We build belt grinders for knife makers and small metal shops. They need a smooth rubber contact wheel to back the abrasive belt for hollow grinding and finishing.

1. Tread 8 inch (203.2 mm) in diameter and as wide as our 2 inch (50.8 mm) belt, each within 0.5 mm at rest.
2. It mounts on the grinder's 1/2-13 bolt (12.7 mm shank, head 19 mm across flats), screwed into a flat-faced arm and tightened to 40 N m. It must still turn freely, and fit with either side to the arm.
3. The wheel may reach 70 mm from the arm's face. Tread and body stay at least 3 mm clear of the arm.
4. The belt turns it, at up to 3,600 rpm. Belt pull is 300 N. The user pushes with up to 200 N, at worst at the tread's edge, and tracking adds 100 N sideways at the tread.
5. Tread run-out 0.1 mm at most, end play at the hub 0.2 mm at most, balance G6.3 at top speed.
6. It works in grinding dust and oil, at up to 60 °C, for 2,000 hours without greasing.
7. Mass 2.5 kg at most, as users change wheels by hand.
8. A worn tread can be dressed back by 3 mm on the radius. Worn running parts can be replaced in a workshop without buying a new wheel.
9. 3,000 a year, at a works cost under 45 euros.

We have machining, grinding, sheet metal, welding, painting and a rubber press. Foundries, forges, plastics moulders, extruders, heat treaters, platers and standard-parts dealers supply us.

---

## What the belt and the bolt do to the wheel

The belt drives this wheel, so it carries no drive torque beyond drag. Four loads size it:

- **Bolt:** 40 N m on a 12.7 mm thread gives 40 / (0.2 × 0.0127) ≈ 16 kN of clamping force.
- **Radial:** 300 N of belt pull in the middle, plus 200 N at the tread's edge, 25.4 mm off centre.
- **Side:** 100 N at a radius of 101.6 mm, which tilts the wheel with 10.2 N m.
- **Speed:** 3,600 rpm is 377 rad/s, or 38 m/s at the tread.

The bolt force is over thirty times any other, and it must not reach the bearing balls.

## Keeping 16 kN out of the bearings

| Choice | Option | Result |
|---|---|---|
| Axle | Bolt clamps the inner rings through a spacer | A spacer too short for the hub's shoulder forces the balls when the bolt is tightened |
| | **One sleeve through both bearings** | The clamping force stays in the sleeve |
| Bearings | One in the middle | Its internal play lets the tread rock under the side load |
| | **Two, 30 mm between centres** | The tilt becomes a pair of radial forces |
| Tyre | Moulded ring stretched onto the rim | Lifts off at speed |
| | **Rubber vulcanised to the rim** | The bond has about 0.4 MPa to hold |
| Hub | Solid aluminium disc | About 2.5 kg before tyre and bearings |
| | **Rim, web and boss** | 0.92 kg |

The sleeve is 24.985 mm outside and 12.8 mm inside. Between its ends, the weakest section is at the circlip grooves, 23.9 mm across: 16,000 / 320 mm² = 50 MPa. Under the bolt head the ring from 14.4 to 19 mm sees about 130 MPa, which cold-drawn free-cutting steel bar, yielding at about 375 MPa, takes. A 17 mm sleeve would see about 680 MPa at its chamfered ends, 14.4 to 15.4 mm, and yield. A 20 mm one would be strong enough, but its chamfered end would be narrower than the bolt head.

The clamped end must not gape when the wheel is loaded. The worst moment at the arm is 300 × 30.6 + 200 × 56 + 100 × 101.6 = 31 N m. The end ring, 14.4 to 23.4 mm, stays closed up to 16,000 × (23.4² + 14.4²) / (8 × 23.4) ≈ 64 N m.

The sleeve is 60 mm long and stands out past the tyre at both ends, so either side can face the arm.

## Two sealed bearings, one shimmed gap

The sleeve leads to the 6205, 25 × 52 × 15 mm, a common and cheap size. The worse-loaded bearing sees 150 + 200 × 40.4 / 30 + 100 × 101.6 / 30 ≈ 760 N, against a static rating of 7.8 kN. With a dynamic rating of 14 kN, fatigue life is (14,000 / 760)³ million turns, or about 29,000 hours. Dirt will end its life first, so I take contact seals on both sides.

The load stands still while the outer rings turn, so the outer rings need the tight fit. The seats are 51.961 to 51.979 mm, which makes them 0.008 to 0.039 mm tight. At 40 K above room temperature aluminium outgrows steel by about 0.02 mm here, and the looser seats let go. Each ring is therefore also bonded with retaining compound. The inner rings stand still and slide onto the sleeve by hand.

A 15 mm shoulder in the hub separates the outer rings. A circlip outside each inner ring holds the sleeve. The 100 N side load presses on about 42 mm² of groove flank, which is under 3 MPa. Bearing widths and grooves vary by more than the end play allowed, so a shim from 1.1 to 1.8 mm, in tenths, is picked for each wheel. It leaves 0.02 to 0.12 mm. Clamping shortens the sleeve between its grooves by only 0.01 mm, so the gap stays open.

## Holding rubber on at 38 m/s

A loose rubber ring at 3,600 rpm would carry a hoop stress of ρv² = 1,300 × 34² ≈ 1.5 MPa. At 70 Shore A that stretches it by about a quarter, more than a practical stretch fit can hold back. Bonded, the rubber pulls on the rim with about 0.4 MPa. Four grooves, 4 mm wide and 1.5 mm deep, also stop the tyre from sliding sideways if the bond lifts in places.

Nitrile stands oil, which natural rubber does not. Cast polyurethane would too, but with 0.8 kg of compound in each wheel the cost aim favours nitrile. At 70 Shore A it is firm enough to hold the grinding radius, and it still damps chatter. The tyre is 21.1 mm thick, so 3 mm of dressing leaves 18 mm.

## A light hub that can be cast and balanced

The web is 6 mm thick. Tilt from the side load and an edge push is 15.2 N m. At the web's inner edge, radius 40.5 mm, this gives at most about 6 × 15,200 / (π × 40.5 × 6²) = 20 MPa. The load reverses at every turn, 430 million times in 2,000 hours, and the sum leaves out the corner at that edge, which has no fillet. Heat-treated A356 stands about 60 MPa for so long, but the model doesn't call for the treatment yet. Before release it must, and the corner needs a radius and its peak stress worked out.

Turning the hub from a round aluminium blank means buying about 3 kg of metal for 0.92 kg of hub. At 3,000 a year a gravity die pays better, and its castings can be heat treated. High-pressure casting needs a dearer die, and its trapped gas stands in the way of heat treatment. The die parts in the web's middle plane, so the rim tapers by 2° and the boss by 3° toward the open faces.

Balance is corrected in the back of the web, at a radius of 62 mm. A flat spot, 10 mm across and 2 mm deep, removes 0.42 g, or 26 g mm. G6.3 allows 33 g mm on the 2 kg that turn. Up to six spots are allowed.

The spots are cut with an end mill. A drill that removes as much goes 4 mm deep at its tip and leaves 2 mm of web, where the flat spot leaves 4 mm. By the sum above, a web 2 mm thick all round would see about 117 MPa at that radius, and one of 4 mm about 29 MPa.

## Materials and processes

| Piece | Material | Process | What it asks of the shape |
|---|---|---|---|
| Hub | Aluminium A356 | Gravity die cast, turned all over; rim grooved, blasted and primed | Draft, a 4 mm fillet at the rim, recesses open to the faces |
| Tyre | Nitrile rubber | Moulded and cured on the hub, then trued about the bearing seats | Plain tread, sides flush with the rim |
| Sleeve | Free-cutting steel 11SMnPb30 | Turned and reamed from bar, ground centreless, blackened | One outside diameter, through bore |
| 2 bearings | 6205-2RS C3 | Bought | 0.5 mm lead-in chamfers on the seats |
| 2 circlips, 1 shim | DIN 471 25 × 1.2; DIN 988 25 × 35 | Bought | Grooves 1.3 mm wide |

## Putting it together

1. Prime the rim, then mould and cure the tyre on it. This comes before the bearings, whose grease and seals the heat would harm.
2. True the tread on an arbor held in both seats.
3. Press in each bearing from its own side, wet with compound, pushing on the outer ring. Let the compound cure for 24 hours.
4. Snap the front circlip onto the sleeve and slide the sleeve in until the clip stops it.
5. Push the inner rings together, gauge the gap, and fit shim and rear circlip.
6. Balance the wheel on its own bearings, and check free spin and run-out.

## Check against the brief

| Need | Verdict |
|---|---|
| 1. Tread | Met: 203.2 × 50.8 mm, finished after curing, which easily keeps within 0.5 mm |
| 2. Bolt, either way round | Met: 12.8 mm bore; the clamping force bypasses the balls |
| 2. Free turning | Open, as the tightest seats can take up a bearing's play: before release, C4 bearings or a lighter fit must be worked out; then to be tested on every wheel |
| 3. Room | Met: 60 mm long, of 70 allowed; with a 1.2 mm shim, tyre 4.0 mm clear of the arm one way round and 5.2 mm the other, less end play; a 1.8 mm shim takes 0.3 mm off the smaller gap, which stays above 3 mm |
| 4. Loads | Met by calculation for sleeve, circlip grooves and bearings; not shown for the plain web, which needs heat treatment, a rounded corner and a fatigue sum; bond and web with its balancing spots to be tested |
| 5. End play | Met: 0.12 mm at most with the right shim, against 0.2 mm |
| 5. Run-out and balance | To be tested on every wheel |
| 6. 2,000 hours in dust and oil | To be tested; fatigue life is ample |
| 7. Mass | Met: about 2.2 kg against 2.5 kg (hub 0.92, tyre 0.81, bearings 0.26, sleeve 0.17) |
| 8. Dressing | Met: 18 mm of rubber left |
| 8. New bearings | Not met: the high-strength compound needs heat of about 250 °C, which would ruin the nitrile and its bond. Before release a medium-strength compound must replace it, tested for its hold at 60 °C and for release at a heat the tyre stands. The model doesn't have it yet |
| 9. Cost | Not costed; the cast hub, common bearings and nitrile serve it, but suppliers' prices and our shop times must be summed against 45 euros before release |

The trade-offs I accept:

- A 1.2 mm shim puts the sleeve 0.6 mm off centre, so turning the wheel round moves the tread by 1.2 mm and the user must realign it.
- The old bearings can only be forced out by their inner rings, which ruins them. The first needs an internal puller, as the other bearing's equal bore leaves a straight drift nothing to push on.

Free turning is not among them: the tightest seats may take up all the play of a bearing at the low end of C3. Spinning every wheel by hand finds that, but doesn't cure it.

One risk I don't accept untested: the fatigue strength of the 4 mm of web left at a balancing spot is unproven, and a web that cracks at 3,600 rpm can throw pieces at the user. Before release, hubs with all six spots must be fatigue tested.

design.py (build123d, millimetres) builds the pieces and their assembly, and ends with product, the parts list, where each made piece names the folder of its shop programs. Its other words: bodies: what moves as one, the first standing still; joins: how the copies of a body hold; joints: a tree, each at 0 in the pose drawn; flexible: thin and springy; order: each copy with the way it comes from, and how far; show: about six seconds of the product at work; stands: false if it is held, hung or bolted down; mounted: what a wall, door or bench holds; part_of: the larger machine; in_place: wound, tied or threaded where it sits; carries: the load of its use; yearly: how many are made in a year; spec: the ratings, loads, sizes and flows of such a product; turn: leaves its place by turning.

FILE: design.py
"""Smooth rubber contact wheel, 8 x 2 inch, for a belt grinder's 1/2 inch axle bolt; 3,600 rpm at most."""
from math import radians, tan

from build123d import *


# Tyre, 70 Shore A
WHEEL_D, WHEEL_W, TYRE_EDGE_R = 203.2, 50.8, 0.8

# Bearings 6205-2RS C3, ISO 15
BEARING_BORE, BEARING_D, BEARING_W, BEARING_EDGE_R = 25, 52, 15, 1
SEAL_BORE, SEAL_D, SEAL_SUNK = 33.6, 47, 0.3
SEAL_T, RING_GAP, LIP_T, LIP_SQUEEZE = 1.5, 0.1, 0.5, 0.2

# Circlip and its groove, DIN 471 25 x 1.2
CLIP_T, CLIP_BACK = 1.2, 3
CLIP_OFFSET = 0.5  # the ring narrows toward its lugs
GROOVE_D, GROOVE_W = 23.9, 1.3
LUG_H, LUG_W, LUG_HOLE, CLIP_GAP = 4.4, 4, 2, 2
CLIP_TURN = 50  # where the lugs lie

# Shim DIN 988 25 x 35 under the rear circlip: one of 1.1 to 1.8, in tenths, is picked for each wheel
SHIM_D, SHIM_T = 35, 1.2
END_PLAY = 0.05  # the shim leaves 0.02 to 0.12 at the hub, the bearings' own play included

# Hub; its back is the mirror of its front
RIM_D, RIM_BORE, RIM_FILLET, RIM_TAPER = 161, 147, 4, 2
WEB_T = 6  # what two equal recesses leave
BOSS_D, BOSS_L, BOSS_TAPER = 70, 45, 3
ROOT_D, ROOT_H = 81, 5.5
HUB_CHAMFER, SEAT_CHAMFER = 1, 0.5
# Housing seat 6205: the tight end of 52 N7, as aluminium grows away from the turning ring when warm
SEAT_D, SEAT_TOL = BEARING_D - 0.03, 0.009
SHOULDER_D = 46
SHOULDER_W, SHOULDER_TOL = BOSS_L - 2 * BEARING_W, 0.05
KEYS, KEY_PITCH, KEY_W, KEY_DEPTH = 4, 10, 4, 1.5  # grooves in the rim, which the rubber fills
# Flat, blind balancing spots in the web's back: none to six, at each wheel's heavy side; one is drawn
SPOT_D, SPOT_R, SPOT_DEPTH = 10, 62, 2

# Sleeve: one tube through both bearings, so that the bolt's pull bypasses the balls
SLEEVE_D, SLEEVE_TOL = BEARING_BORE - 0.015, 0.005  # shaft seat 6205, within 25 g6: it slides in by hand
SLEEVE_BORE = 12.8  # clears the 12.7 shank of a 1/2-13 UNC bolt
SLEEVE_L, SLEEVE_CHAMFER = 60, 0.8
GROOVE_SPAN, SPAN_TOL = BOSS_L + SHIM_T + 2 * CLIP_T + END_PLAY, 0.05  # over the outer flanks

AXLE_Z = WHEEL_D / 2
GROOVE_Z = (GROOVE_SPAN - GROOVE_W) / 2
ROOT_Z = WEB_T / 2 + ROOT_H
BOSS_FOOT_R = BOSS_D / 2 + (BOSS_L / 2 - ROOT_Z) * tan(radians(BOSS_TAPER))
RIM_FOOT_R = RIM_BORE / 2 - (WHEEL_W - WEB_T) / 2 * tan(radians(RIM_TAPER))


def circle_at(part, r, z):
    """The round edges of radius r that lie z to either side of the middle."""
    return part.edges().filter_by(GeomType.CIRCLE).filter_by(
        lambda e: abs(e.radius - r) + abs(abs(e.arc_center.Z) - z) < 0.001)


def key_section():
    """The rim's grooves and the tyre's ribs, in a plane through the axis."""
    with BuildSketch(Plane.XZ) as keys:
        with Locations((RIM_D / 2, 0)), GridLocations(0, KEY_PITCH, 1, KEYS):
            Rectangle(2 * KEY_DEPTH, KEY_W)
    return keys.sketch


def make_hub():
    with BuildPart() as hub:
        Cylinder(RIM_D / 2, WHEEL_W)
        # A recess in each side leaves boss, web and rim
        with BuildSketch(Plane.XZ):
            Polygon((0, BOSS_L / 2), (BOSS_D / 2, BOSS_L / 2), (BOSS_FOOT_R, ROOT_Z), (ROOT_D / 2, WEB_T / 2),
                    (RIM_FOOT_R, WEB_T / 2), (RIM_BORE / 2, WHEEL_W / 2), (0, WHEEL_W / 2), align=None)
            mirror(about=Plane.XZ)
        revolve(axis=Axis.Z, mode=Mode.SUBTRACT)
        # Two bearing seats with a shoulder between them
        with Locations(Plane.XY.offset(BOSS_L / 2), Plane.YX.offset(BOSS_L / 2)):
            CounterBoreHole(SHOULDER_D / 2, SEAT_D / 2, BEARING_W)
        fillet(circle_at(hub, RIM_FOOT_R, WEB_T / 2), RIM_FILLET)
        chamfer(circle_at(hub, BOSS_D / 2, BOSS_L / 2) + circle_at(hub, RIM_BORE / 2, WHEEL_W / 2), HUB_CHAMFER)
        chamfer(circle_at(hub, SEAT_D / 2, BOSS_L / 2), SEAT_CHAMFER)
        # Grooves for the tyre, and the balancing spot
        revolve(key_section(), Axis.Z, mode=Mode.SUBTRACT)
        with BuildSketch(Plane.XZ), Locations((SPOT_R, -WEB_T / 2)):
            Rectangle(SPOT_D / 2, SPOT_DEPTH, align=Align.MIN)
        revolve(axis=Axis((SPOT_R, 0, 0), (0, 0, 1)), mode=Mode.SUBTRACT)
    return hub.part


def make_tyre():
    with BuildPart() as tyre:
        Cylinder(WHEEL_D / 2, WHEEL_W)
        Hole(RIM_D / 2)  # vulcanised to the rim and into its grooves
        revolve(key_section(), Axis.Z)
        fillet(circle_at(tyre, WHEEL_D / 2, WHEEL_W / 2), TYRE_EDGE_R)
    return tyre.part


def make_sleeve():
    with BuildPart() as sleeve:
        Cylinder(SLEEVE_D / 2, SLEEVE_L)
        Hole(SLEEVE_BORE / 2)
        chamfer(sleeve.edges().filter_by(GeomType.CIRCLE), SLEEVE_CHAMFER)
        # A circlip groove outside each bearing
        with BuildSketch(Plane.XZ):
            with Locations((SLEEVE_D / 2, GROOVE_Z), (SLEEVE_D / 2, -GROOVE_Z)):
                Rectangle(SLEEVE_D - GROOVE_D, GROOVE_W)
        revolve(axis=Axis.Z, mode=Mode.SUBTRACT)
    return sleeve.part


def make_outer_ring():
    with BuildPart() as ring:
        with BuildSketch(Plane.XZ) as section:
            with Locations((SEAL_D / 2, 0)):
                Rectangle((BEARING_D - SEAL_D) / 2, BEARING_W, align=Align.MIN)
            fillet(section.vertices().group_by(Axis.X)[-1], BEARING_EDGE_R)
            # Balls and cage are drawn as one with this ring
            with Locations((SEAL_BORE / 2 + RING_GAP, BEARING_W / 2)):
                Rectangle((SEAL_D - SEAL_BORE) / 2, BEARING_W - 2 * (SEAL_SUNK + SEAL_T),
                          align=(Align.MIN, Align.CENTER))
        revolve(axis=Axis.Z)
    return ring.part


def make_inner_ring():
    with BuildPart() as ring:
        with BuildSketch(Plane.XZ) as section:
            with Locations((BEARING_BORE / 2, 0)):
                Rectangle((SEAL_BORE - BEARING_BORE) / 2, BEARING_W, align=Align.MIN)
            fillet(section.vertices().group_by(Axis.X)[0], BEARING_EDGE_R)
        revolve(axis=Axis.Z)
    return ring.part


def make_bearing_seal():
    with BuildPart() as seal:
        Cylinder(SEAL_D / 2, SEAL_T)
        Hole(SEAL_BORE / 2 + RING_GAP)
        # The lip is drawn free, a little into the inner ring on which it runs
        Cylinder(SEAL_D / 2, LIP_T)
        Hole(SEAL_BORE / 2 - LIP_SQUEEZE)
    return seal.part


def make_circlip():
    with BuildPart() as clip:
        with BuildSketch():
            with Locations((-CLIP_OFFSET, 0)):
                Circle(GROOVE_D / 2 + CLIP_BACK - CLIP_OFFSET)
            RectangleRounded(GROOVE_D / 2 + LUG_H, 2 * LUG_W + CLIP_GAP, LUG_W / 2, align=(Align.MIN, Align.CENTER))
            Circle(GROOVE_D / 2, mode=Mode.SUBTRACT)
            Rectangle(GROOVE_D, CLIP_GAP, align=(Align.MIN, Align.CENTER), mode=Mode.SUBTRACT)
            with Locations((GROOVE_D / 2 + LUG_HOLE, 0)), GridLocations(0, LUG_W + CLIP_GAP, 1, 2):
                Circle(LUG_HOLE / 2, mode=Mode.SUBTRACT)
        extrude(amount=CLIP_T)
    return clip.part


def make_shim():
    with BuildPart() as shim:
        Cylinder(SHIM_D / 2, SHIM_T)
        Hole(BEARING_BORE / 2)
    return shim.part


def bearing_steps(n, way):
    """Bearing n is one sealed unit as bought, and is pressed into the hub from its own side."""
    return [
        # The group is built by the bearing's maker, not in this shop
        {"group": f"bearing {n}", "steps": [
            {"put": [f"Outer ring-{n}", f"Inner ring-{n}"]},
            {"put": [f"Bearing seal-{2 * n - 1}"], "from": [-way, 0, 0], "travel": 5},
            {"put": [f"Bearing seal-{2 * n}"], "from": [way, 0, 0], "travel": 5}]},
        {"put": [f"@bearing {n}"], "from": [way, 0, 0], "travel": 25}]


if __name__ == "__main__":
    axle = Location((0, 0, AXLE_Z), (0, 90, 0))
    sides = [axle, axle * Rot(180, 0, 0)]
    bearings = [side * Pos(0, 0, SHOULDER_W / 2) for side in sides]
    seal_z = SEAL_SUNK + SEAL_T / 2
    seals = [at * Pos(0, 0, z) for at in bearings for z in (seal_z, BEARING_W - seal_z)]
    clips = [side * Pos(0, 0, BOSS_L / 2 + under) for side, under in zip(sides, (0, SHIM_T))]
    assembly = Compound(children=[
        axle * make_hub(),  # Hub-1
        axle * make_tyre(),  # Tyre-1
        axle * Pos(0, 0, -SHIM_T / 2) * make_sleeve(),  # Sleeve-1
        *[at * make_outer_ring() for at in bearings],  # Outer ring
        *[at * make_inner_ring() for at in bearings],  # Inner ring
        *[at * make_bearing_seal() for at in seals],  # Bearing seal
        *[at * Rot(0, 0, CLIP_TURN) * make_circlip() for at in clips],  # Circlip
        axle * Pos(0, 0, -(BOSS_L + SHIM_T) / 2) * make_shim(),  # Shim-1
    ])

product = {
    "name": "Belt grinder contact wheel, 8 x 2 inch, smooth",
    "yearly": 3000,
    "part_of": "belt grinder",
    "stands": False,
    "mounted": ["Sleeve-1"],  # the grinder's bolt clamps it to the tooling arm
    "pieces": {
        "Hub": {"folder": "hub", "material": "aluminium A356", "finish": "aluminium"},
        "Tyre": {"folder": "tyre", "material": "rubber NBR", "finish": "black rubber"},
        "Sleeve": {"folder": "sleeve", "material": "free-cutting steel 11SMnPb30", "finish": "blackened steel"},
        # Two rings and two seals are bought as one greased unit, 6205-2RS C3
        "Outer ring": {"bought": "BEARING 6205", "finish": "steel"},
        "Inner ring": {"bought": "BEARING 6205", "finish": "steel"},
        "Bearing seal": {"bought": "RS seal, comes fitted in the 6205-2RS", "material": "rubber NBR",
                         "finish": "black rubber"},
        "Circlip": {"bought": "circlip DIN 471 25 x 1.2", "material": "spring steel", "finish": "blackened steel",
                    "flexible": True},
        "Shim": {"bought": "shim ring DIN 988 25 x 35 x 1.2, selected from 1.1 to 1.8", "material": "steel DC01",
                 "finish": "steel"},
    },
    "bodies": {
        "axle": ["Sleeve-1", "Inner ring-1", "Inner ring-2", "Circlip-1", "Circlip-2", "Shim-1"],
        "wheel": ["Hub-1", "Tyre-1", "Outer ring-1", "Outer ring-2", *[f"Bearing seal-{n}" for n in (1, 2, 3, 4)]],
    },
    "joins": [
        ["Tyre-1", "Hub-1", "overmould"],
        # Pressed in wet with retaining compound 648 over activator 7649, and cured for 24 h: a warm ring can't creep
        *[[f"Outer ring-{n}", "Hub-1", how] for n in (1, 2) for how in ("glue", "press")],
        # The bearing's maker snaps each seal into a groove of the outer ring
        *[[f"Bearing seal-{n}", f"Outer ring-{(n + 1) // 2}", "press"] for n in (1, 2, 3, 4)],
        *[[f"Circlip-{n}", "Sleeve-1", "snap"] for n in (1, 2)],
    ],
    "joints": [{"name": "turn", "type": "hinge", "on": "axle", "moves": "wheel", "at": [0, 0, AXLE_Z],
                "axis": [1, 0, 0]}],
    "order": [
        {"put": ["Hub-1"]},
        {"put": ["Tyre-1"], "in_place": "poured"},  # pressed round the hub in a mould and vulcanised
        *bearing_steps(1, 1),
        *bearing_steps(2, -1),
        # The front circlip goes on first, and stops the sleeve as it slides in
        {"group": "sleeve", "steps": [{"put": ["Sleeve-1"]}, {"put": ["Circlip-1"], "from": [1, 0, 0], "travel": 15}]},
        {"put": ["@sleeve"], "from": [1, 0, 0], "travel": SLEEVE_L + 5},
        {"put": ["Shim-1"], "from": [-1, 0, 0], "travel": 15},
        {"put": ["Circlip-2"], "from": [-1, 0, 0], "travel": 15},
    ],
    "show": [{"move": {"turn": 1440}, "seconds": 6, "steady": True}],  # the belt drives it at 800 to 3,600 rpm
    "carries": [{"on": ["Tyre-1"], "newtons": 500, "way": [0, 1, 0]}],  # belt pull and grinding force
    "spec": {
        "size": [SLEEVE_L, WHEEL_D, WHEEL_D],
        "grams": 2200,
        "mates": [
            ["Sleeve-1", "wheel bore 12.7"],  # goes on the grinder's 1/2 inch bolt
            *[["Hub-1", "housing seat 6205", [way * BOSS_L / 2, 0, AXLE_Z], [way, 0, 0]] for way in (1, -1)],
            # Each shaft seat is the sleeve's journal, with a circlip as its shoulder
            *[["Sleeve-1", "shaft seat 6205", [way * BOSS_L / 2, 0, AXLE_Z], [-way, 0, 0]] for way in (1, -1)],
        ],
        "loads": [
            {"on": "Tyre-1", "newtons": 100, "way": [-1, 0, 0], "at": [0, -WHEEL_D / 2, AXLE_Z]},  # side push
            {"on": "Sleeve-1", "newtons": 16000, "way": [-1, 0, 0], "at": [(SLEEVE_L - SHIM_T) / 2, 0, AXLE_Z]},  # axle bolt
        ],
    },
}
